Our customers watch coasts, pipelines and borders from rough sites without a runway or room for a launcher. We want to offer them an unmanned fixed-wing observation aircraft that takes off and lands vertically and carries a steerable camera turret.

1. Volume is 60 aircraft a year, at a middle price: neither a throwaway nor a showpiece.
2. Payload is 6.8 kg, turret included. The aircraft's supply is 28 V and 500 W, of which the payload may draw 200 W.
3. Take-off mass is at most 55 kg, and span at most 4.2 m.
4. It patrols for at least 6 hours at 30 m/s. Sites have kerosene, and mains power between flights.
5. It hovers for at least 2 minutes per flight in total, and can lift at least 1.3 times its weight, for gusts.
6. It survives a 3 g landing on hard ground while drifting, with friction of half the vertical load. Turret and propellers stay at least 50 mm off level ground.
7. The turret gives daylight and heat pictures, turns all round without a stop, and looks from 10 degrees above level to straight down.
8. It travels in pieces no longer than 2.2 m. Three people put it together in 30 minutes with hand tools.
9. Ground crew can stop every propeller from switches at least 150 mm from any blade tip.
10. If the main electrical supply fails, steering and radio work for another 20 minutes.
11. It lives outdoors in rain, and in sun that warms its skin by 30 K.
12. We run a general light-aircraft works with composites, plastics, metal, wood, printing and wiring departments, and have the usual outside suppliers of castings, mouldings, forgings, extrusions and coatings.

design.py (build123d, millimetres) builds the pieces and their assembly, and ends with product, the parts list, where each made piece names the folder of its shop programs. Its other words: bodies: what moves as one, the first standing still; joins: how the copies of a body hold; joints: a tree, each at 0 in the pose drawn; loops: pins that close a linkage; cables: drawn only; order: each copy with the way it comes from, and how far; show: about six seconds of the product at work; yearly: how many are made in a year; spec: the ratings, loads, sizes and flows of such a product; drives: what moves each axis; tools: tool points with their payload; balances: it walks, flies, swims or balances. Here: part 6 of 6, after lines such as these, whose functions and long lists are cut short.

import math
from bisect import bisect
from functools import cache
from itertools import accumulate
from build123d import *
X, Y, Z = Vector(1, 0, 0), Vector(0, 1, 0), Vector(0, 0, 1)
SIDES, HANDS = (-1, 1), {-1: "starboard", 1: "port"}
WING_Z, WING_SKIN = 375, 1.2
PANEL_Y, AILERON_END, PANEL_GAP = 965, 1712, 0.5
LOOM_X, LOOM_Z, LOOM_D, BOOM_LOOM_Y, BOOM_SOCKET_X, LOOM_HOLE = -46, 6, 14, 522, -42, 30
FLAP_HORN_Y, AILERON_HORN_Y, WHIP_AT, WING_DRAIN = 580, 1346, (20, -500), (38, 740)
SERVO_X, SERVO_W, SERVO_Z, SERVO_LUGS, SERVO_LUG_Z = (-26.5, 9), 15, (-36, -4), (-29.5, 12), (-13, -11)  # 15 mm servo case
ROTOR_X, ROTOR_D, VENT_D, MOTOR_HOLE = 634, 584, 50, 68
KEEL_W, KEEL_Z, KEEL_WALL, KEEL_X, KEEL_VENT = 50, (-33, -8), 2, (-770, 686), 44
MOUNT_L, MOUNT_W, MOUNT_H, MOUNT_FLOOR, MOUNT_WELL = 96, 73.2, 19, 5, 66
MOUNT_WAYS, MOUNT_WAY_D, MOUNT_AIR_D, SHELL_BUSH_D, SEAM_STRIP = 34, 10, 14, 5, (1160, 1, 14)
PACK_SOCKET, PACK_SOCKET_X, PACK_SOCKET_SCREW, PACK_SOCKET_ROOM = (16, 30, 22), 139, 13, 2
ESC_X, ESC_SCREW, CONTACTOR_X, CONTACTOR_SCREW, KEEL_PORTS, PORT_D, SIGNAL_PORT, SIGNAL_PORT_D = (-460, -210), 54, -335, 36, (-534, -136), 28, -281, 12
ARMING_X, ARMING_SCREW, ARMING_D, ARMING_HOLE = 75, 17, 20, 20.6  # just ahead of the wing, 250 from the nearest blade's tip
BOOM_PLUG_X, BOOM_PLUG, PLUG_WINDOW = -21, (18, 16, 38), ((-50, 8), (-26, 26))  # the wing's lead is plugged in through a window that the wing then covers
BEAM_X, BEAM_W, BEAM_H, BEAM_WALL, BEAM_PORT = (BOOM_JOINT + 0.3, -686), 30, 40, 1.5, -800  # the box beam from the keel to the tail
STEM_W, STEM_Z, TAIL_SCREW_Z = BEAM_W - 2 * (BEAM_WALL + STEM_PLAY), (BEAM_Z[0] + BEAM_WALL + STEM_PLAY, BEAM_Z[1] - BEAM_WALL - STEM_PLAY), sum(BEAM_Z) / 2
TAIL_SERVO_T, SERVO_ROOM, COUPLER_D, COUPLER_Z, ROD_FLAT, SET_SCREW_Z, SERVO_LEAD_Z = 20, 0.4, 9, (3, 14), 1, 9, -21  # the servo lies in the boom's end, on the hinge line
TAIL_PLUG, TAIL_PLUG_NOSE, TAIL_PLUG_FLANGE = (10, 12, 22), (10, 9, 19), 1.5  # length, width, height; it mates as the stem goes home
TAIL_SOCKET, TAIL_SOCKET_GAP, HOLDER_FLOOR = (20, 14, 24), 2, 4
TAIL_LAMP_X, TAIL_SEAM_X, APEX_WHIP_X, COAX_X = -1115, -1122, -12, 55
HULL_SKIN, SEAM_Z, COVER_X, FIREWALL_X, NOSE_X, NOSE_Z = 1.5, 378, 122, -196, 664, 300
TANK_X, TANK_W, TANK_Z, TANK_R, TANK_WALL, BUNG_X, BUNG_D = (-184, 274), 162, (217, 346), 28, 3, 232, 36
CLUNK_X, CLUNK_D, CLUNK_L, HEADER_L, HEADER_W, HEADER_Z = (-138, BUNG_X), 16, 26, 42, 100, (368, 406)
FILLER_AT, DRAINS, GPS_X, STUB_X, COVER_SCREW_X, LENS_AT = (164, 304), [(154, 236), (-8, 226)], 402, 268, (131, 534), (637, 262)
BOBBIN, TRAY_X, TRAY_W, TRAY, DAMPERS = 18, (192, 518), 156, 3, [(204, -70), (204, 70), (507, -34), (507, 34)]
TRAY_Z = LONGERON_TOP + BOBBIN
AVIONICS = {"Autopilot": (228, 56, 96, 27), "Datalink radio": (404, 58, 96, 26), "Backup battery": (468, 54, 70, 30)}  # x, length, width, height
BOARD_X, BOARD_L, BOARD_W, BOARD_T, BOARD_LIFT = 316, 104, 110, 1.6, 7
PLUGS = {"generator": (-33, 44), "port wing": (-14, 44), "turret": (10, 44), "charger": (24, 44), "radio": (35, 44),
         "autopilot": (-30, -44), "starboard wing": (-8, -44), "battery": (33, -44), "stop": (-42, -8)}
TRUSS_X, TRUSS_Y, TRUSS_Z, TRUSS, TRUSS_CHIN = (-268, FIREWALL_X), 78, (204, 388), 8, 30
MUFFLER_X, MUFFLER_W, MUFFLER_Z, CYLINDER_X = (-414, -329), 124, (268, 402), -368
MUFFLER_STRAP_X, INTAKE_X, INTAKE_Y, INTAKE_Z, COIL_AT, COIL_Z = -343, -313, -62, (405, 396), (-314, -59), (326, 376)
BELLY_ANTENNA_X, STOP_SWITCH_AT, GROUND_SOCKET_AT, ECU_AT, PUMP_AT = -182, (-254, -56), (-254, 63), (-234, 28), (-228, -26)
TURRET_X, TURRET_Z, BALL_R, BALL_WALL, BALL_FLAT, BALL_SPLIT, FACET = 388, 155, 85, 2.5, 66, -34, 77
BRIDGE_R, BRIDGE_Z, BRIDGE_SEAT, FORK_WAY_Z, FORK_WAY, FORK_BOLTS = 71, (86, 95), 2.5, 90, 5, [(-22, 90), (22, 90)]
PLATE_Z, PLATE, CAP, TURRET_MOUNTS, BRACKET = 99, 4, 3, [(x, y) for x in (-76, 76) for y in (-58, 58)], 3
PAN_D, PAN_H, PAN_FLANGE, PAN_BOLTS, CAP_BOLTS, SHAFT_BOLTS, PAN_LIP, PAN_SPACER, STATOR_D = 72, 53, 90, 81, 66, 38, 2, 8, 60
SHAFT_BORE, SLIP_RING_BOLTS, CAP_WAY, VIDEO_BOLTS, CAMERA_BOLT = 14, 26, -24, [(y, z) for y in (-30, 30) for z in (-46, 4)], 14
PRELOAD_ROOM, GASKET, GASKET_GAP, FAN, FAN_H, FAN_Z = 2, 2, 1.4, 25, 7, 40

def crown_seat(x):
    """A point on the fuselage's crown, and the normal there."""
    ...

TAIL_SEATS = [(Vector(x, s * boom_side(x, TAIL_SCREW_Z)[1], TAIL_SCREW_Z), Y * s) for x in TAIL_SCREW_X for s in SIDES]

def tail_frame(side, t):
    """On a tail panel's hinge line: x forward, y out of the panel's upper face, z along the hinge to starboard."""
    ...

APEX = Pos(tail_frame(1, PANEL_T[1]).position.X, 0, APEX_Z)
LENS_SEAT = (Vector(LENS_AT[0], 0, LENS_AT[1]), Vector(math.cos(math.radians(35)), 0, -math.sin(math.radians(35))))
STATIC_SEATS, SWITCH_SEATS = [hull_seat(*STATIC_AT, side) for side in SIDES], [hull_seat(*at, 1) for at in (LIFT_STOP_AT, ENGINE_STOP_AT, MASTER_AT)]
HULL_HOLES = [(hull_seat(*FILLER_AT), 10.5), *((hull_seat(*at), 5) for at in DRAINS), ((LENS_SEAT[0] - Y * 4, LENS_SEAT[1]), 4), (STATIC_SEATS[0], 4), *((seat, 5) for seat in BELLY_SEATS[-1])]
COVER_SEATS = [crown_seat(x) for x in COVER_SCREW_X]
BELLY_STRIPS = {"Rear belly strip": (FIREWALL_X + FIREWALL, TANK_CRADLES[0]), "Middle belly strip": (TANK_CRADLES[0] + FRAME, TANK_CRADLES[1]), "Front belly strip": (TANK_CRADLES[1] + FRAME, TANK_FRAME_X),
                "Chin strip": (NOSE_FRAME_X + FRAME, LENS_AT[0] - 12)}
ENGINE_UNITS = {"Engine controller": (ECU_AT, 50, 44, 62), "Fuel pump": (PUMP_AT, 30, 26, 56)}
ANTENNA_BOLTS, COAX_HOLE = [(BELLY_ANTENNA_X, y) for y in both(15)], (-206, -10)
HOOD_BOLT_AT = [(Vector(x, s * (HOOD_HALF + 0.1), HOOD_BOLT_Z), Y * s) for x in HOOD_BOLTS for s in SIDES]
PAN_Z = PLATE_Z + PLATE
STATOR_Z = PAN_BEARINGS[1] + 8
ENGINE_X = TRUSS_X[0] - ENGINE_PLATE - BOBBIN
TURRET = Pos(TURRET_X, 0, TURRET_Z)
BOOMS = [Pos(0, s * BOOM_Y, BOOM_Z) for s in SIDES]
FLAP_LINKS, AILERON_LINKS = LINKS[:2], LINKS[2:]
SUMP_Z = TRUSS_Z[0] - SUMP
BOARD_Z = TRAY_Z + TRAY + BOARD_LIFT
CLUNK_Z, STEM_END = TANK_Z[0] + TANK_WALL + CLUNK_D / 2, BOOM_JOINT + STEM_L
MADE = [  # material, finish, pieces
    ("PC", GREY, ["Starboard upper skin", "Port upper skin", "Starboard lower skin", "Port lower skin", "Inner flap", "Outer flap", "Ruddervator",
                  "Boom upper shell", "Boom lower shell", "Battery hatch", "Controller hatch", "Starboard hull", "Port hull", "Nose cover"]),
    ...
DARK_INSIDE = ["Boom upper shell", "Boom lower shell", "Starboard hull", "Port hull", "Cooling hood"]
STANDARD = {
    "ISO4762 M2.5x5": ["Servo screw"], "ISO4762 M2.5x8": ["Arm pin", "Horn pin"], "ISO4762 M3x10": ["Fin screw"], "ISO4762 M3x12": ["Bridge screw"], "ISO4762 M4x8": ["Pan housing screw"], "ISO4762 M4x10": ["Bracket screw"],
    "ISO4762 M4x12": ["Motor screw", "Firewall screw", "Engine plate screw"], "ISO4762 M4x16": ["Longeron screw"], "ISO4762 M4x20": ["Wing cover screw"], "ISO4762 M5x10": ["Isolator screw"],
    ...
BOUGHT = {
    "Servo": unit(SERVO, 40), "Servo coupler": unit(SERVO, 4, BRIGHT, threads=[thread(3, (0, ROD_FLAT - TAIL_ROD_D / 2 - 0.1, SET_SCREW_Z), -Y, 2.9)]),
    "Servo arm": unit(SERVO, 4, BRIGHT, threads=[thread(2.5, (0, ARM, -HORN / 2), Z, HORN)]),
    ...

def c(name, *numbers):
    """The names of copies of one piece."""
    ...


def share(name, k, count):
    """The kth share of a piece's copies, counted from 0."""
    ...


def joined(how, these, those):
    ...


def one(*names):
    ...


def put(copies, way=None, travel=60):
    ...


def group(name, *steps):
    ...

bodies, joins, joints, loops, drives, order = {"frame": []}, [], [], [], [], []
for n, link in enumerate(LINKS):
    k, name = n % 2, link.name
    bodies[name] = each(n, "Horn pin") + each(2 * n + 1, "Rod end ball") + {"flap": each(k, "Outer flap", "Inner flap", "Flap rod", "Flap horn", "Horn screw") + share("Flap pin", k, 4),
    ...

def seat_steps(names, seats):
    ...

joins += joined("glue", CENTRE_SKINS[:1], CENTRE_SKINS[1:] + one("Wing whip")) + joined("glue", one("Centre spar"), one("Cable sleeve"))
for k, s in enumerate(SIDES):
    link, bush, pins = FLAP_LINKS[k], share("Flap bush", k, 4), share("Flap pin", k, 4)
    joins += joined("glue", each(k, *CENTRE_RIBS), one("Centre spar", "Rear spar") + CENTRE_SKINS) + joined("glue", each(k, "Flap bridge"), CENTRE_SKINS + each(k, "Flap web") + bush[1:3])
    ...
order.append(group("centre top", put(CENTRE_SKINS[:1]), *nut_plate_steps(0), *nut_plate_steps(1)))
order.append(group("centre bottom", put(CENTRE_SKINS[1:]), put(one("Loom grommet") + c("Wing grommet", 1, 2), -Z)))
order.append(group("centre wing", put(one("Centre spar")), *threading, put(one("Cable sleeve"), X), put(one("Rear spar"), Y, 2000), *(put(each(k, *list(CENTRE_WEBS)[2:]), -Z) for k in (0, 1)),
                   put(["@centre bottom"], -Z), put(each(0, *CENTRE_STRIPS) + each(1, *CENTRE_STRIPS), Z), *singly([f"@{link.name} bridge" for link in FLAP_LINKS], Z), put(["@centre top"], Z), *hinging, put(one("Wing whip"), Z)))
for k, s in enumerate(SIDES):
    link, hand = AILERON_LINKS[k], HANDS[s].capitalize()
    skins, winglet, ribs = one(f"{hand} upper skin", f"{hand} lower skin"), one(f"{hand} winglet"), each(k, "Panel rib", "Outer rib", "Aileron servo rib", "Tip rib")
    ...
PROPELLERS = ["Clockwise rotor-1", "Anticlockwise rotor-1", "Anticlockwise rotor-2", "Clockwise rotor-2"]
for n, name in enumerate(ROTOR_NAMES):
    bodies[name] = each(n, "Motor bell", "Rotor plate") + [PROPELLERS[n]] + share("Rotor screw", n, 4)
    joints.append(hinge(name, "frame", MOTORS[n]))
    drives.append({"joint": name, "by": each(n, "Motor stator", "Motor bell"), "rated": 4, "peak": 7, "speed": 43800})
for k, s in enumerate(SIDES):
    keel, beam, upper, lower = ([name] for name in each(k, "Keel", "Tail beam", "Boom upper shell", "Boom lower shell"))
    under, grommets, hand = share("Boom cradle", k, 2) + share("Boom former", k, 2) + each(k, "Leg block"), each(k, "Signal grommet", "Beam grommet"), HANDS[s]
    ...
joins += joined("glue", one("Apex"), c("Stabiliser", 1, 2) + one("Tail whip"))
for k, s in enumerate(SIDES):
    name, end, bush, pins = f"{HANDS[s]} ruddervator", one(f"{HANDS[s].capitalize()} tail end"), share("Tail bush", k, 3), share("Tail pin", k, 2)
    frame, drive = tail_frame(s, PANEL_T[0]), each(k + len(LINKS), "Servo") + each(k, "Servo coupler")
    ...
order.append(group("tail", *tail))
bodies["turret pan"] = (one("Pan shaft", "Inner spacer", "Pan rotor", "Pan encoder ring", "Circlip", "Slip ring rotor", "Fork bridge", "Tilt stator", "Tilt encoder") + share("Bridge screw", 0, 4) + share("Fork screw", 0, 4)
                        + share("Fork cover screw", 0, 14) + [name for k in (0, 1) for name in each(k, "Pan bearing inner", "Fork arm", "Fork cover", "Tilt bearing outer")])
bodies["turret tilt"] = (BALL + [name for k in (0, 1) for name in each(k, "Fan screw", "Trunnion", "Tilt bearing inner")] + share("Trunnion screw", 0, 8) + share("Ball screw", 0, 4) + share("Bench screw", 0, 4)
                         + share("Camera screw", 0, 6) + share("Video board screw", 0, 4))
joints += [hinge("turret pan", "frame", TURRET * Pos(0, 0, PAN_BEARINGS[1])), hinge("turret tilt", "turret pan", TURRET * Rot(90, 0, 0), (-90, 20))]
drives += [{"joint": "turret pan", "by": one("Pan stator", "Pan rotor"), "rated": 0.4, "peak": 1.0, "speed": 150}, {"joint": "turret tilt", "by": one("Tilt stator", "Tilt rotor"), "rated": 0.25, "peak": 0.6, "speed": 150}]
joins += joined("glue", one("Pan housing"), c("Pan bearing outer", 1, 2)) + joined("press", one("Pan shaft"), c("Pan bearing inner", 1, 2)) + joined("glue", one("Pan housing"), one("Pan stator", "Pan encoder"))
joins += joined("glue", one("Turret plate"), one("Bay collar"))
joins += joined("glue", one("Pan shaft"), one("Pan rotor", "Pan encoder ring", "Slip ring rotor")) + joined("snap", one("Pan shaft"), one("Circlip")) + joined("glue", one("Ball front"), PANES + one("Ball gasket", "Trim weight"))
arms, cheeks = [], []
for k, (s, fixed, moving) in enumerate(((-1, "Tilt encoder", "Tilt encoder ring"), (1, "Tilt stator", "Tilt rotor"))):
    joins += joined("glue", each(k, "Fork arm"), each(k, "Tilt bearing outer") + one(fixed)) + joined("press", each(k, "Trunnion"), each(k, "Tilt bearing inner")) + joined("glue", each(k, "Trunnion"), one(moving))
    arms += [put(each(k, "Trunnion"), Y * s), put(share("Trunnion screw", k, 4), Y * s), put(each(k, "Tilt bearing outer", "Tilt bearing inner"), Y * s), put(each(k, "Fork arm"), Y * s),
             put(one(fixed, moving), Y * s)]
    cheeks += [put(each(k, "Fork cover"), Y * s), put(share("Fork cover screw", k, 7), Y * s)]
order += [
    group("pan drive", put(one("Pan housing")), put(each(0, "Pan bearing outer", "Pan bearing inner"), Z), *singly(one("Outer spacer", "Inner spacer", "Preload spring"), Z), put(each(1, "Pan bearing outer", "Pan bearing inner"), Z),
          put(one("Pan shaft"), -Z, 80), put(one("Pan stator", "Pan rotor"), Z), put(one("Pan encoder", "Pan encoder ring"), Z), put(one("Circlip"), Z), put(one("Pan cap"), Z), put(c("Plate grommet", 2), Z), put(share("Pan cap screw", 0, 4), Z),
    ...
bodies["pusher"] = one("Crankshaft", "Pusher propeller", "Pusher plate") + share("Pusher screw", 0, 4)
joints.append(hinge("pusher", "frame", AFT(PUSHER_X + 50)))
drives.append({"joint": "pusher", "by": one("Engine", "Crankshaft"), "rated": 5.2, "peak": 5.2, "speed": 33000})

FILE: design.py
order += [
    group("engine", put(one("Engine", "Crankshaft", "Muffler", "Throttle body", "Ignition coil")), put(one("Cooling hood"), Z, 120), *seat_steps(share("Hood strap", 0, 4) + share("Hood screw", 0, 4), HOOD_BOLT_AT * 2),
          put(share("Engine isolator", 0, 4), X), put(one("Engine plate"), X), put(share("Isolator screw", 0, 4), X)),
    group("engine tray", put(one("Engine tray")), put(c("Plate grommet", 1), Z), put(one(*ENGINE_UNITS), Z), put(share("Unit screw", 0, 4), Z, 80), put(one("Stop switch"), Z), put(one("Switch nut"), -Z),
          put(one("Ground power socket"), -Z), put(one("Socket nut"), Z), put(one("Belly antenna"), -Z), put(c("Antenna screw", 1, 2), -Z))]

# ---- Fuselage, and the aircraft
HULLS, FRAMES = one("Starboard hull", "Port hull"), one("Firewall", "Rear tank cradle", "Front tank cradle", "Tank frame", "Nose frame")
joins += joined("glue", HULLS, FRAMES + one("Pitot", "Lens boss", "Belly panel", *BELLY_STRIPS, "Brow strip", "Bay deck")) + joined("glue", HULLS[:1], HULLS[1:] + one("Fuel coupling")) + joined("glue", one("Lens boss"), one("Nose camera"))
joins += [[a, b, "glue"] for a, b in zip(HULLS, c("Static port", 1, 2))]
joins += [[a, b, "glue"] for a, b in zip(c("Tank pad", 1, 2) + one("Nose shelf"), one("Firewall", "Tank frame", "Nose frame"))] + joined("glue", one("Bay deck"), FRAMES[3:])
joins += joined("press", one("Tank frame"), share("Tee nut", 0, 3)) + joined("press", one("Nose frame"), share("Tee nut", 1, 3)) + joined("rests", c("Clunk", 1, 2), one("Tank"))
joins += joined("glue", one("Tank"), c("Tank pad", 1, 2) + c("Cradle pad", 1, 2)) + joined("press", one("Tank"), one("Tank bung")) + joined("glue", one("Nose cover"), one("Satellite antenna", "Stub antenna", "Cover gasket", "Cover bow"))
joins += joined("press", one("Nose shelf"), c("Insert", 9, 10, 12)) + joined("press", one("Wing cover"), c("Insert", 11)) + joined("press", one("Avionics tray"), share("Standoff", 0, 4))
order += [
    group("avionics", put(one("Avionics tray")), put(share("Standoff", 0, 4), -Z), put(one("Power board"), Z), put(share("Board screw", 0, 4), Z), put(one(*AVIONICS), Z), put(share("Avionics screw", 0, 12), Z)),
    group("nose frame", put(one("Nose frame")), put(share("Tee nut", 1, 3), X), put(c("Bay bracket", 2), -X), put(share("Bracket screw", 1, 3), -X),
          put(one("Nose shelf"), X), put(c("Insert", 9, 10), Z), put(c("Insert", 12), COVER_SEATS[1][1])),
    group("tank frame", put(one("Tank frame")), put(share("Tee nut", 0, 3), -X), put(c("Bay bracket", 1), X), put(share("Bracket screw", 0, 3), X)),
    group("tank", put(one("Tank")), {"put": c("Clunk", 1), "path": [[0, 0, 10], [BUNG_X - CLUNK_X[0], 0, 0], [0, 0, 150]]}, put(c("Clunk", 2), Z, 150), put(one("Tank bung"), Z)),
    group("tank bay", put(one("Firewall")), put(c("Firewall grommet", 1, 2), X), put(one("Header tank"), X), put(c("Header screw", 1, 2), X), put(c("Engine truss", 1, 2), -X), put(share("Firewall screw", 0, 4), X),
          put(c("Longeron", 1, 2), X), put(c("Longeron screw", 1, 2), -X, 100), put(c("Tank pad", 1), X), put(["@tank"], X, 500), put(c("Tank pad", 2), X),
          put(["@tank frame"], X), put(c("Frame washer", 1, 2), X), put(c("Longeron screw", 3, 4), X), put(c("Cradle pad", 1, 2), -Z), put(FRAMES[1:3], -Z, 160)),
    group("nose cover", put(one("Nose cover")), put(one("Satellite antenna", "Stub antenna"), Z), put(one("Cover gasket"), -Z, 90), put(one("Cover bow"), -Z, 90)),
    group("port hull", put(HULLS[1:]), *(put([name], -out, 20) for name, (_, out) in zip(c("Stop switch", 2, 3) + one("Master switch"), SWITCH_SEATS)), *seat_steps(c("Switch nut", 2, 3, 4), SWITCH_SEATS)),
    put(HULLS[:1]), put(one("Fuel coupling"), HULL_HOLES[0][0][1]), put(one(*BELLY_STRIPS, "Brow strip"), Y), put(["@tank bay"], Y, 250), put(["@nose frame"], Y, 250), put(one("Bay deck"), Y, 250), put(["@port hull"], Y, 150),
    *seat_steps(c("Static port", 1, 2), STATIC_SEATS), put(one("Belly panel"), -Z), put(one("Pitot"), X), put(one("Lens boss"), LENS_SEAT[1]), put(one("Nose camera"), LENS_SEAT[1]),
    put(share("Turret damper", 0, 4), Z, 200), put(share("Damper nut", 0, 4), -Z), {"put": ["@turret"], "path": [[0, 0, 195], [-12, 0, 0], [0, 0, 205]]}, put(share("Turret screw", 0, 4), Z, 200), *cheeks,
    put(share("Tray damper", 0, 4), Z), put(["@avionics"], Z), put(share("Tray screw", 0, 4), Z),
    put(["@engine tray"], -Z, 120), put(c("Tray strip", 1, 2), -Z), put(share("Engine tray screw", 0, 4), -Z), put(["@engine"], -X, 100), put(share("Engine plate screw", 0, 4), -X, 200),
    put(["@centre wing"], Z, 200), put(share("Wing bolt", 0, 4), Z), put(["@starboard boom", "@port boom"], -Z, 200), put(share("Boom bolt", 0, 4), Z, 140),
    put(["@tail"], -X, 120), *seat_steps(share("Tail screw", 0, 8), TAIL_SEATS * 2), put(["@starboard wing"], -Y, 250), put(["@port wing"], Y, 250), put(c("Panel screw", 1, 2), -Z),
    put(one("Wing cover"), Z, 120), put(share("Wing cover screw", 0, 4), Z, 100), put(c("Insert", 11), COVER_SEATS[0][1]), put(["@nose cover"], Z, 120), *seat_steps(c("Nose cover screw", 1, 2), COVER_SEATS),
    put(c("Lift pack", 1, 2), Z, 100), {"put": share("Pack strap", 0, 4), "in_place": "wound"}, put(c("Battery hatch", 1, 2), Z, 100), put(c("Hatch screw", 1, 2, 5, 6), Z), put(c("Arming plug", 1, 2), Z),
    put(PROPELLERS, Z), put(share("Rotor plate", 0, 4), Z), put(share("Rotor screw", 0, 16), Z), put(one("Pusher propeller"), -X), put(one("Pusher plate"), -X), put(share("Pusher screw", 0, 4), -X)]


def cable(d, *points, finish="black rubber", body="frame"):
    """A cable through points, or axes that give its direction too; a name among them is the body that carries the points after it."""
    stops = []
    for point in points:
        if isinstance(point, str):
            body = point
        else:
            stops.append((body, point.position, point.direction) if isinstance(point, Axis) else (body, Vector(point), None))
    places = [at for _, at, _ in stops]
    ways = [way or (b - a).normalized() for (*_, way), a, b in zip(stops, places[:1] + places, places[1:] + places[-1:])]
    return {"d": d, "finish": finish, "through": [[name, [round(v, 2) for v in at], [round(v, 3) for v in way]] for (name, at, _), way in zip(stops, ways)]}


def bent(d, corners):
    """The way of a lead that runs straight from corner to corner, and rounds each with a radius of three diameters."""
    corners, r = [Vector(p) for p in corners], 3.05 * d
    ways = [(b - a).normalized() for a, b in zip(corners, corners[1:])]
    stops = [Axis(corners[0], ways[0])]
    for corner, come, go in zip(corners[1:], ways, ways[1:]):
        half = math.radians(come.get_angle(go) / 2)
        middle = [Axis(corner + (go - come).normalized() * r * (1 / math.cos(half) - 1), come + go)] if half > 0.4 else []
        stops += [Axis(corner - come * r * math.tan(half), come), *middle, Axis(corner + go * r * math.tan(half), go)]
    return stops + [Axis(corners[-1], ways[-1])]


def on(place, *points):
    return [(place * Pos(p)).position for p in points]

def plug(name, dx=0):
    """From a socket of the power board upward."""
    x, y = PLUGS[name]
    return [(BOARD_X + x + dx, y, BOARD_Z + BOARD_T + 2), (BOARD_X + x + dx, y, BOARD_Z + 16)]


def trunk(y):
    """From behind the autopilot down to the lane over the tank."""
    return [(182, y, 398), (164, y, 368), (135, y, 355)]


def over_autopilot(y):
    return [(262, y, 419), (205, y, 417), *trunk(y)]


def into_wing(s, lane, dx, dz):
    """Up through the wing's belly, and out through the root rib."""
    x, z = LOOM_X + dx, WING_Z + LOOM_Z + dz
    return [(20, s * lane, 355), (x + 22, s * (lane / 2 + 1), 356), (x + 1, s * (lane / 2 + 2), 366 + dz / 2), (x, s * (lane / 2 + 16), z - 1.5), (x, s * 52, z), (x, s * 110, z), (x, s * 320, z)]


def in_boom(s, *points):
    """Points of a boom, whose y runs toward the fuselage."""
    return on(BOOMS[s > 0], *[(x, -s * y, z) for x, y, z in points])


def boom_lead(s, d, *corners, finish="black rubber"):
    return cable(d, *bent(d, in_boom(s, *corners)), finish=finish)


def into_the_keel(way, y):
    """From the front (1) or rear (-1) motor controller down through its grommet."""
    port = KEEL_PORTS[way > 0]
    return (ESC_X[way > 0] + way * ESC_END, y, 4), (port - way * 5.2, y, 4), (port + way * 5.2, y, -22), (port + way * 28, y, -22)


def up_to_motor(way, x, y, z):
    """Up through one of the four holes in the floor of a motor mount."""
    return [(way * (ROTOR_X + x * MOUNT_WAYS / 2), y * MOUNT_WAYS / 2, height) for height in (z, KEEL_Z[1] + MOUNT_FLOOR)]


def down_the_boom(v):
    """From the boom's connector through keel and tail beam to the tail's socket; v tells the two leads apart."""
    x, y, z, low = SIGNAL_PORT - 1.7 * v, 21.4 + 0.2 * v, 7 + 2 * v, -26 + 2.2 * v
    return [(BOOM_PLUG_X - BOOM_PLUG[0] / 2, 5, z), (-42, 5, z), (-54, 14, z), (-125, 14, z), (-150, 22, z), (x, 22, z), (x, 0, z), (x, 0, low), (-310, y, low), (-735, y, low),
            (-772, -1.7 * v, -24), (BEAM_PORT, -1.7 * v, -24), (BEAM_PORT, -1.7 * v, TAIL_SCREW_Z), (STEM_END + TAIL_SOCKET_GAP + TAIL_SOCKET[0], -1.7 * v, TAIL_SCREW_Z)]


def into_the_tail(s, v):
    return in_boom(s, (STEM_END - TAIL_PLUG[0], 0, TAIL_SCREW_Z - 3 * v), (-920, 0, 15 - 2.5 * v), (-960, 0, 20 - 2 * v))


def slack_loop(s, d, y, z):
    """From the wing down into the boom and up again to the top of its connector: 100 of slack, to plug it in with the boom held under the wing."""
    top = KEEL_Z[1] + BOOM_PLUG[2]
    return bent(d, in_boom(s, (BOOM_SOCKET_X, y, 52), (BOOM_SOCKET_X, y, z), (-1 - z, y, z), (-1 - z, y, 50 - z), (BOOM_PLUG_X, z - 4, 50 - z), (BOOM_PLUG_X, z - 4, top)))


def behind(seat, depth, up=0):
    """A point inside the hull, behind a seat."""
    return seat[0] - seat[1] * depth + Z * up


# Supply rails. Each cable holds all its cores; only the power leads of the lift drives are drawn singly.
# 28 V, 15 A: generator or ground power socket > engine controller > power board (15 A fuse) > main bus.
#   From the main bus, on fuses: the backup battery's charger 1.5 A; payload 200 W, 7.2 A (10 A fuse; two contacts of the socket and five ways of the slip ring for each pole), through the slip ring to the pan and tilt drivers, which sit on their encoders, and to the video board.
#   From the engine controller: ignition coil (and its lead to the plug), throttle servo, fuel pump 0.4 A.
# 12 V, 0.7 A: from the converter on the video board to the three cameras and the ball's fan.
# Flight bus, 28 to 20 V, 3.9 A at most: through diodes from the main bus, and from the backup battery (22 V > master switch > 10 A fuse). So the payload drops out with the generator, and the battery lasts 25 minutes or more.
# From it, on fuses: autopilot 0.2 A; datalink radio 0.8 A; two enable lines of 0.05 A.
# 8 V, 2 x 5 A: one converter on the flight bus for each side's flap, aileron and ruddervator servo (1.5 A stalled) and tail lamp. CAN runs in the same leads. Their sockets alone have five poles.
# CAN: autopilot, servos, motor controllers and turret share one pair, which two 120 ohm resistors on the power board terminate.
# Lift stop: a switch in the port flank, 200 from the nearest blade's tip. Each boom has its own fuse, pole and enable line; open, it drops that boom's contactor.
#   While the autopilot reports flight over CAN, each contactor latches and holds itself in from its own pack, so a broken or shorted line drops no rotor; it lets go once the aircraft has landed.
# Engine stop, a circuit of its own: a second switch in the flank and one under the engine, in parallel, close the engine controller's stop input, which cuts ignition and pump. A broken lead stops nothing,
#   and a shorted one only the engine, after which the rotors land the aircraft. So the engine is started and run with the lift stop open.
# 44 V, 2 x 240 A peak, 108 A in hover: each boom's pack with its fuse > pack socket > arming plug > contactor (leads of 16 mm2) > two motor controllers (120 A each, CAN) > motors (8.4 mm2 a phase; Hall sensors).
#   The packs are charged out of the aircraft.
# Coaxial: autopilot to satellite antenna and tail whip; radio to wing whip, stub and belly antenna. Hoses: pitot, two static ports, fill and vent.
# Fuel: a weighted pick-up at each end of the tank > bung > header tank, which traps air and runs the engine for 7 minutes in any attitude > pump > throttle body.
# The leads of the two antennas on the nose cover lie in service loops: the cover lifts 250 before they come taut, and they are undone at the autopilot and the radio.
# The ties that hold the loom, and the plugs on the bought units, are left out
PHASE, PACK_LEAD, ESC_END, CONTACTOR_END, PACK_END, SWITCH_END = 6.3, 8, ESC_SCREW - 6, CONTACTOR_SCREW - 6, PACK_SOCKET_X - PACK_SOCKET[0] / 2, 16.7
RED, BLACK_LEAD, HOSE, COAX = "red rubber", "black rubber", "yellow rubber", "#8a6b45 plastic"
ECU_TOP, PUMP_TOP, SLIP_RING_TOP = TRUSS_Z[0] + ENGINE_UNITS["Engine controller"][3], TRUSS_Z[0] + ENGINE_UNITS["Fuel pump"][3], TURRET_Z + PAN_Z + PAN_H + CAP + 26
cables = [
    cable(5, *plug("generator"), (276, 38, 417), *over_autopilot(27), (-190, 27, 355), (-206, 27, 353), (-222, 28, 335), (-224, 28, ECU_TOP), finish=RED),
    cable(3, (200, 21, 400), (192, 21, 401), *trunk(21), (-190, 21, 353), (-204, 21, 351), (-216, 20, 335), (-218, 19, ECU_TOP)),
    cable(5, (-248, 19, ECU_TOP), (-249, 18, 285), (-266, 14, 304), (ENGINE_X, 14, 306), finish=RED),
    cable(3, (-259, 14, 256), (-266, 8, 254), (-276, -12, 248), (-290, -32, 240), (-303, -46, 243), (-313, -58, 275), (*COIL_AT, COIL_Z[0] - 9)),
    cable(4, (*COIL_AT, COIL_Z[1]), (-309, -54, 382), (-300, -48, 389), (-296, -45, 410), (-300, -37, 440), (-315, -14, 470), (-333, -2, 480), (CYLINDER_X + 18.5, 0, 480), finish=RED),
    cable(3, (-230, 46, ECU_TOP), (-232, 44, 372), (-256, 42, 402), (-300, 38, 406)),
    cable(3, (-228, 10, ECU_TOP), (-228, 6, 280), (-228, -12, 279), (-228, -18, PUMP_TOP)),
    cable(3, (*STOP_SWITCH_AT, SUMP_Z + 18.1), (-254, -53, 236), (-254, -20, 246), (-252, 6, 246)),
    cable(2.5, *bent(2.5, [behind(SWITCH_SEATS[1], SWITCH_END), behind(SWITCH_SEATS[1], 36), (355, 58, 342)]), (322, 46, 358), (292, 30, 375), (262, 22, 375), (215, 14, 368), (180, 1, 354), (135, 0, 350), (60, 0, 350), (-60, -3, 350),
          (-150, -20, 359), (-190, -23, 359.3), (-206, -23, 359.3), (-220, -31, 360), (-238, -45, 338), (-250, -55, 285), (STOP_SWITCH_AT[0] - 3, STOP_SWITCH_AT[1], 236), (STOP_SWITCH_AT[0] - 3, STOP_SWITCH_AT[1], SUMP_Z + 18.1)),
    cable(3, *plug("stop"), (279, -3, 423), (300, 22, 429), (350, 46, 424), (384, 64, 404), (402, 69, 378), *bent(3, [(411, 64, 356), behind(SWITCH_SEATS[0], 34), behind(SWITCH_SEATS[0], SWITCH_END)])),
    cable(4, *bent(4, [(*GROUND_SOCKET_AT, SUMP_Z + 14), (*GROUND_SOCKET_AT, 250), (-250, 50, 250)]), finish=RED),
    cable(4, (468, 35, 399), (467, 52, 397), (464, 63, 383), (459, 60, 358), behind(SWITCH_SEATS[2], 30, 5) + X * 3, behind(SWITCH_SEATS[2], SWITCH_END) + X * 3, finish=RED),
    cable(4, *plug("battery"), (356, -39, 420), (390, -5, 424), (418, 44, 417), (432, 64, 397), (439, 66, 375), (445, 61, 355), behind(SWITCH_SEATS[2], 30, 5) - X * 3, behind(SWITCH_SEATS[2], SWITCH_END) - X * 3, finish=RED),
    cable(3, *plug("charger"), (344, 40, 416), (360, 30, 418), (415, 24, 416), (432, 24, 413), (441, 24, 404), finish=RED),
    cable(4, *plug("autopilot"), (278, -43, 415), (266, -40, 410), (256, -38, 402)),
    cable(4, *plug("radio"), (356, 43, 416), (366, 41, 411), (375, 40, 402)),
    cable(3, (256, 8, 400), (285, 8, 416), (348, 8, 416), (375, 8, 400)),
    cable(2.5, *bent(2.5, [(GPS_X, 0, crown_seat(GPS_X)[0].Z + 0.5), (GPS_X, 0, 436), (490, 0, 428), (490, 17, 428), (390, 17, 434), (318, 6, 432), (272, 0, 400), (256, 0, 400)]), finish=COAX),
    cable(2.5, *bent(2.5, [(STUB_X, 0, crown_seat(STUB_X)[0].Z + 0.5), (STUB_X, 0, 429), (300, -14, 431), (450, -14, 433), (450, -31, 431), (338, -31, 431), (338, -8, 427), (360, -8, 422), (366, -8, 400), (375, -8, 400)]), finish=COAX),
    cable(2.5, (375, -20, 400), (345, -20, 419), *over_autopilot(-20), (-190, -20, 354), (-202, -19, 351), (-208, -12, 320), (-206, -10, 230), (*COAX_HOLE, SUMP_Z - 1), (-204, -10, SUMP_Z - 4), (-199, -10, SUMP_Z - 4), finish=COAX),
    cable(2.5, (375, -14, 400), (345, -14, 419), *over_autopilot(-14), *into_wing(-1, 14, 0, 4), (LOOM_X, -470, 384), (-42, -494, 382), (-31, -500, 381), (11, -500, 381), (18.5, -500, 385), (*WHIP_AT, 398), finish=COAX),
    cable(2, (BUNG_X, 0, TANK_Z[1] + 16), (BUNG_X, 0, TRAY_Z + TRAY)),
    cable(5, (BUNG_X - 7, -5, TANK_Z[1] - 9), (BUNG_X - 25, -4, 300), (110, 0, 240), (0, 0, CLUNK_Z - 2), (CLUNK_X[0] + CLUNK_L / 2, 0, CLUNK_Z), finish=HOSE),
    cable(5, *bent(5, [(BUNG_X - 7, 5, TANK_Z[1] - 9), (BUNG_X - 7, 5, 300), (190, 0, 265), (190, 0, CLUNK_Z), (CLUNK_X[1] - CLUNK_L / 2, 0, CLUNK_Z)]), finish=HOSE),
    cable(5, (BUNG_X - 7, -5, 357), (200, -22, 356), (135, -27, 355), (-60, -28, 354), *bent(5, [(-130, -36, 352), (-168, -36, 352), (-168, -36, HEADER_Z[0])]), finish=HOSE),
    cable(5, *bent(5, [(-168, -27, HEADER_Z[0]), (-168, -27, 352), (-223, -27, 356), (-223, -27, PUMP_TOP)]), finish=HOSE),
    cable(5, (-236, -27, PUMP_TOP), (-238, -22, 375), (-258, -12, 402), (INTAKE_X + 14, -8, 405), finish=HOSE),
    cable(5, HULL_HOLES[0][0][0] - HULL_HOLES[0][0][1] * 10, (168, -86, 322), (172, -85, 350), (178, -76, 368), (196, -52, 368), (220, -22, 359), (BUNG_X - 3, -8.5, 357), finish=HOSE),
    cable(4, (BUNG_X + 3, -8.5, 357), (238, -30, 362), (228, -58, 369), (186, -84, 366), (156, -87, 340), (152, -86, 270), (153, -83, 246), HULL_HOLES[1][0][0], finish=HOSE),
    cable(4, (NOSE_X - 14, 0, NOSE_Z), (600, -4, 300), (500, -22, 302), (440, -46, 325), (360, -56, 355), (305, -66, 374), (272, -70, 391), (252, -62, 399), (244, -48, 399), finish="clear"),
    *(cable(4, behind(seat, 9), behind(seat, 20, 6), (303, s * 73, 368), (272, s * 75, 383), (242, s * 71, 394), (230, s * 61, 399), (228, s * 48, 399), finish="clear") for s, seat in zip(SIDES, STATIC_SEATS)),
    cable(2.5, LENS_SEAT[0] + LENS_SEAT[1] * 4.5 - Y * 4, LENS_SEAT[0] - LENS_SEAT[1] * 12 - Y * 4, (590, -8, 284), (495, -18, 284), (440, -50, 312), (412, -66, 350), (404, -68, 384), (404, -61, 396), (404, -48, 398)),
    cable(4, *plug("turret"), (330, 53, 416), (337, 68, 402), (348, 66, 372), (376, 14, 359), (TURRET_X - 1, 2, 350), (TURRET_X - 1, 2, SLIP_RING_TOP)),
    cable(3, (404, 48, 398), (404, 62, 396), (404, 67, 381), (402, 44, 361), (394, 8, 353), (TURRET_X + 4, 0, SLIP_RING_TOP)),
    cable(3, (TURRET_X - 4, -2, SLIP_RING_TOP), (380, -2, 349), (368, -1, 346), (TURRET_X + CAP_WAY, 0, 327), (TURRET_X + CAP_WAY, 0, 317), (TURRET_X + CAP_WAY, 0, TURRET_Z + STATOR_Z + 16)),
    cable(3, *bent(3, on(TURRET, (0, -1, 141), (0, -1, FORK_WAY_Z), (0, -70.4, FORK_WAY_Z), (0, -70.4, 60), (0, -73, 38), (0, -74.4, 20), (0, -74.4, -2), (0, -62, -2))),
          "turret tilt", *on(TURRET, (0, -50, 0), (-3, -42, 2), (-12, -39, 4), (-27, -40.5, 4), (-32, -39, 1), (-34, -35, -4), (-36, -30, -8)), body="turret pan"),
    cable(3, *bent(3, on(TURRET, (3.2, 0, 141), (3.2, 0, FORK_WAY_Z), (3.2, -70.2, FORK_WAY_Z), (3.2, -70.2, 30))), body="turret pan"),
    cable(3, *bent(3, on(TURRET, (-3.2, -70.2, 30), (-3.2, -70.2, FORK_WAY_Z), (-3.2, 70.4, FORK_WAY_Z), (0, 70.4, 30))), body="turret pan"),
    cable(1.5, *on(TURRET, (-33, 0, FAN_Z - FAN / 2), (-33.3, -6, 16), (-36, -8, 5)), body="turret tilt"),
    cable(3, *on(TURRET, (-10, 10, 12), (-13, 27, 9), (-24, 38.5, 5.5), (-32, 37, 0), (-36, 22, -5)), body="turret tilt"),
    *(cable(3, *on(TURRET, (-14, s * 38, top), (-17, s * 42, -4), (-26, s * 44, 2), (-33, s * 42, -4), (-36, s * 26, -18)), body="turret tilt") for s, top in zip(SIDES, (-16, -12))),
    cable(2.5, (200, 14, 400), (192, 14, 401), *trunk(14), *into_wing(1, 14, 0, 4), (LOOM_X, 495, 385), (-42, 520, 379), *slack_loop(1, 2.5, 15.5, 8), finish=COAX),
    boom_lead(1, 2, *down_the_boom(1), finish=COAX),
    cable(2, *into_the_tail(1, 1), *on(tail_frame(1, 0), (COAX_X + 8, -4, -3), (COAX_X + 1.5, -0.5, 4), *((COAX_X, 0, t) for t in (14, 30, 130, 590, 634, 645))),
          *on(APEX, (COAX_X - 5, 4, 2.3), (COAX_X - 14, 0, 2.5), (APEX_WHIP_X + 6, 0, 2.5), (APEX_WHIP_X, 0, 5)), finish=COAX)]
for k, s in enumerate(SIDES):
    wing, loom_z = f"{HANDS[s]} wing", WING_Z + LOOM_Z
    in_root = lambda *points: on(tail_frame(s, TAIL_SERVO_T), *((x, y, s * SERVO_LEAD_Z) for x, y in points))
    cables += [
        cable(3, *plug(wing, 3), (BOARD_X + PLUGS[wing][0] - 2, s * 36, 420), (285, s * 10, 424), *over_autopilot(s * 4), *into_wing(s, 4, -3.5, -1.5), (-49.5, s * 555, loom_z - 1.5), FLAP_LINKS[k].along(SERVO_Z[1], 80, 4.5).position),
        cable(4, *plug(wing, -3), (BOARD_X + PLUGS[wing][0] - 9, s * 37, 419), (283, s * 17, 421), *over_autopilot(s * 9), *into_wing(s, 9, 2, -2), (-44, s * 492, loom_z - 2), (-42.5, s * 514, 375), *slack_loop(s, 4, 20, 4)),
        cable(3, FLAP_LINKS[k].along(SERVO_Z[0], 80, 5.5).position, (LOOM_X, s * 680, loom_z), (LOOM_X, s * (PANEL_Y - 18), loom_z)),
        cable(3, (LOOM_X, s * (PANEL_Y + 18), loom_z), (LOOM_X, s * 1200, loom_z), (-60, s * 1300, loom_z - 1), AILERON_LINKS[k].along(SERVO_Z[1], 42, 3.6).position),
        boom_lead(s, PACK_LEAD, (PACK_END, 0, 10), (ARMING_X + ARMING_D / 2, 0, 10), finish=RED),
        boom_lead(s, PACK_LEAD, (ARMING_X - 9, -4.4, 20), (42, -16, 20), (-76, -16, 20), (-102, -4, 21), (CONTACTOR_X + CONTACTOR_END, -4, 21), finish=RED),
        boom_lead(s, PACK_LEAD, (PACK_END, -10, 10), (100, -10, 10), (84, -16, 10), (-78, -16, 10), (-100, -12.5, 11), (-125, -12.5, 11), (-152, -13, 21), (CONTACTOR_X + CONTACTOR_END, -13, 21)),
        *(boom_lead(s, d, (CONTACTOR_X + way * CONTACTOR_END, y, 1), (x - way * ESC_END, y, 1), finish=finish) for x, way in zip(ESC_X, SIDES) for d, y, finish in ((PHASE, -14, BLACK_LEAD), (PHASE, -7, RED), (3, 14, BLACK_LEAD))),
        *(boom_lead(s, PHASE, *into_the_keel(-1, 6.5 * y), (-590, y * MOUNT_WAYS / 2, -23), *up_to_motor(-1, 0, y, -23)) for y in SIDES),
        boom_lead(s, PHASE, *into_the_keel(-1, 0), *up_to_motor(-1, -1, 0, -23)),
        boom_lead(s, 3, (ESC_X[0] - ESC_END, 3, 10), (KEEL_PORTS[0] + 1, 3, 10), (KEEL_PORTS[0] - 10, 3, -15), (-600, 8, -17), (-625, 8, -17), *up_to_motor(-1, 1, 0, -17)),
        boom_lead(s, PHASE, *into_the_keel(1, -6.5), (-90, -19.5, -22), (590, -19.5, -22), *up_to_motor(1, 0, -1, -23)),
        boom_lead(s, PHASE, *into_the_keel(1, 0), (-88, -12.5, -23.5), (545, -12.5, -23.5), (600, 17, -27), *up_to_motor(1, 0, 1, -27)),
        boom_lead(s, PHASE, *into_the_keel(1, 6.5), (-80, -12.5, -16.5), (550, -12.5, -16.5), (580, 0, -18), *up_to_motor(1, -1, 0, -23)),
        boom_lead(s, 3, (ESC_X[1] + ESC_END, 3, 10), (KEEL_PORTS[1] - 1, 3, 10), (KEEL_PORTS[1] + 10, 3, -15), (-110, 2, -15), (-84, -20, -15), (600, -20, -16.5), (622, -8, -17), *up_to_motor(1, 1, 0, -17)),
        boom_lead(s, 3, (BOOM_PLUG_X - BOOM_PLUG[0] / 2, 5, 15), (-42, 5, 15), (-54, 14, 15), (-125, 14, 15), (-150, 14, 3), (ESC_X[1] + ESC_END, 14, 3)),
        boom_lead(s, 3, *down_the_boom(-1)),
        cable(3, *into_the_tail(s, -1), *in_root((52, 0), (38, 0), (-SERVO_X[0], 0))),
        cable(2, *in_root((-SERVO_X[1], 0), (-22, 0)), *in_boom(s, (-1085, 0, 30), (-1110, 0, 30), (TAIL_LAMP_X, 0, 34.5)))]

product = {
    "name": "Hybrid quadrotor observation aircraft",
    "yearly": 60,
    "pieces": {name: {"folder": name.lower().replace(" ", "_"), "material": material, "finish": finish} | ({"inside": "black paint"} if name in DARK_INSIDE else {})
               for material, finish, names in MADE for name in names}
    | {name: {"bought": size} for size, names in STANDARD.items() for name in names} | BOUGHT,
    "bodies": bodies, "joins": joins, "joints": joints, "loops": loops, "drives": drives, "order": order, "cables": cables,
    "tools": [{"on": "Turret plate-1", "at": [TURRET_X, 0, TURRET_Z], "payload_kg": 6.8}],  # the rated payload, of which the turret as drawn is a part
    "balances": True,
    "show": [
        {"move": {"starboard rear rotor": -1080, "starboard front rotor": 1080, "port rear rotor": 1080, "port front rotor": -1080, "starboard flap": 30, "port flap": 30, "turret tilt": -80}, "seconds": 2, "steady": True},
        {"move": {"starboard rear rotor": -1692, "starboard front rotor": 1687, "port rear rotor": 1594, "port front rotor": -1626, "pusher": 720, "starboard flap": 0, "port flap": 0,
                  "starboard ruddervator": -20, "port ruddervator": -20, "turret tilt": -20}, "seconds": 1.5, "steady": True},
        {"move": {"pusher": 1800, "starboard aileron": 20, "port aileron": -20, "starboard ruddervator": 25, "port ruddervator": -25, "turret pan": 120, "turret tilt": -45}, "seconds": 1.5, "steady": True},
        {"move": {"pusher": 2880, "starboard aileron": -20, "port aileron": 20, "starboard ruddervator": 0, "port ruddervator": 0, "turret pan": -60, "turret tilt": 0}, "seconds": 1.5, "steady": True}],
    "spec": {"grams": 43800, "size": [None, 3700, None], "volts": 28, "watts": 500, "hot": {"Engine-1": 200, "Muffler-1": 300},
             "loads": [*({"on": name, "newtons": 195, "way": [0, 0, 1]} for name in share("Motor stator", 0, 4)), {"on": "Engine-1", "newtons": 120, "way": [1, 0, 0]}]},
}
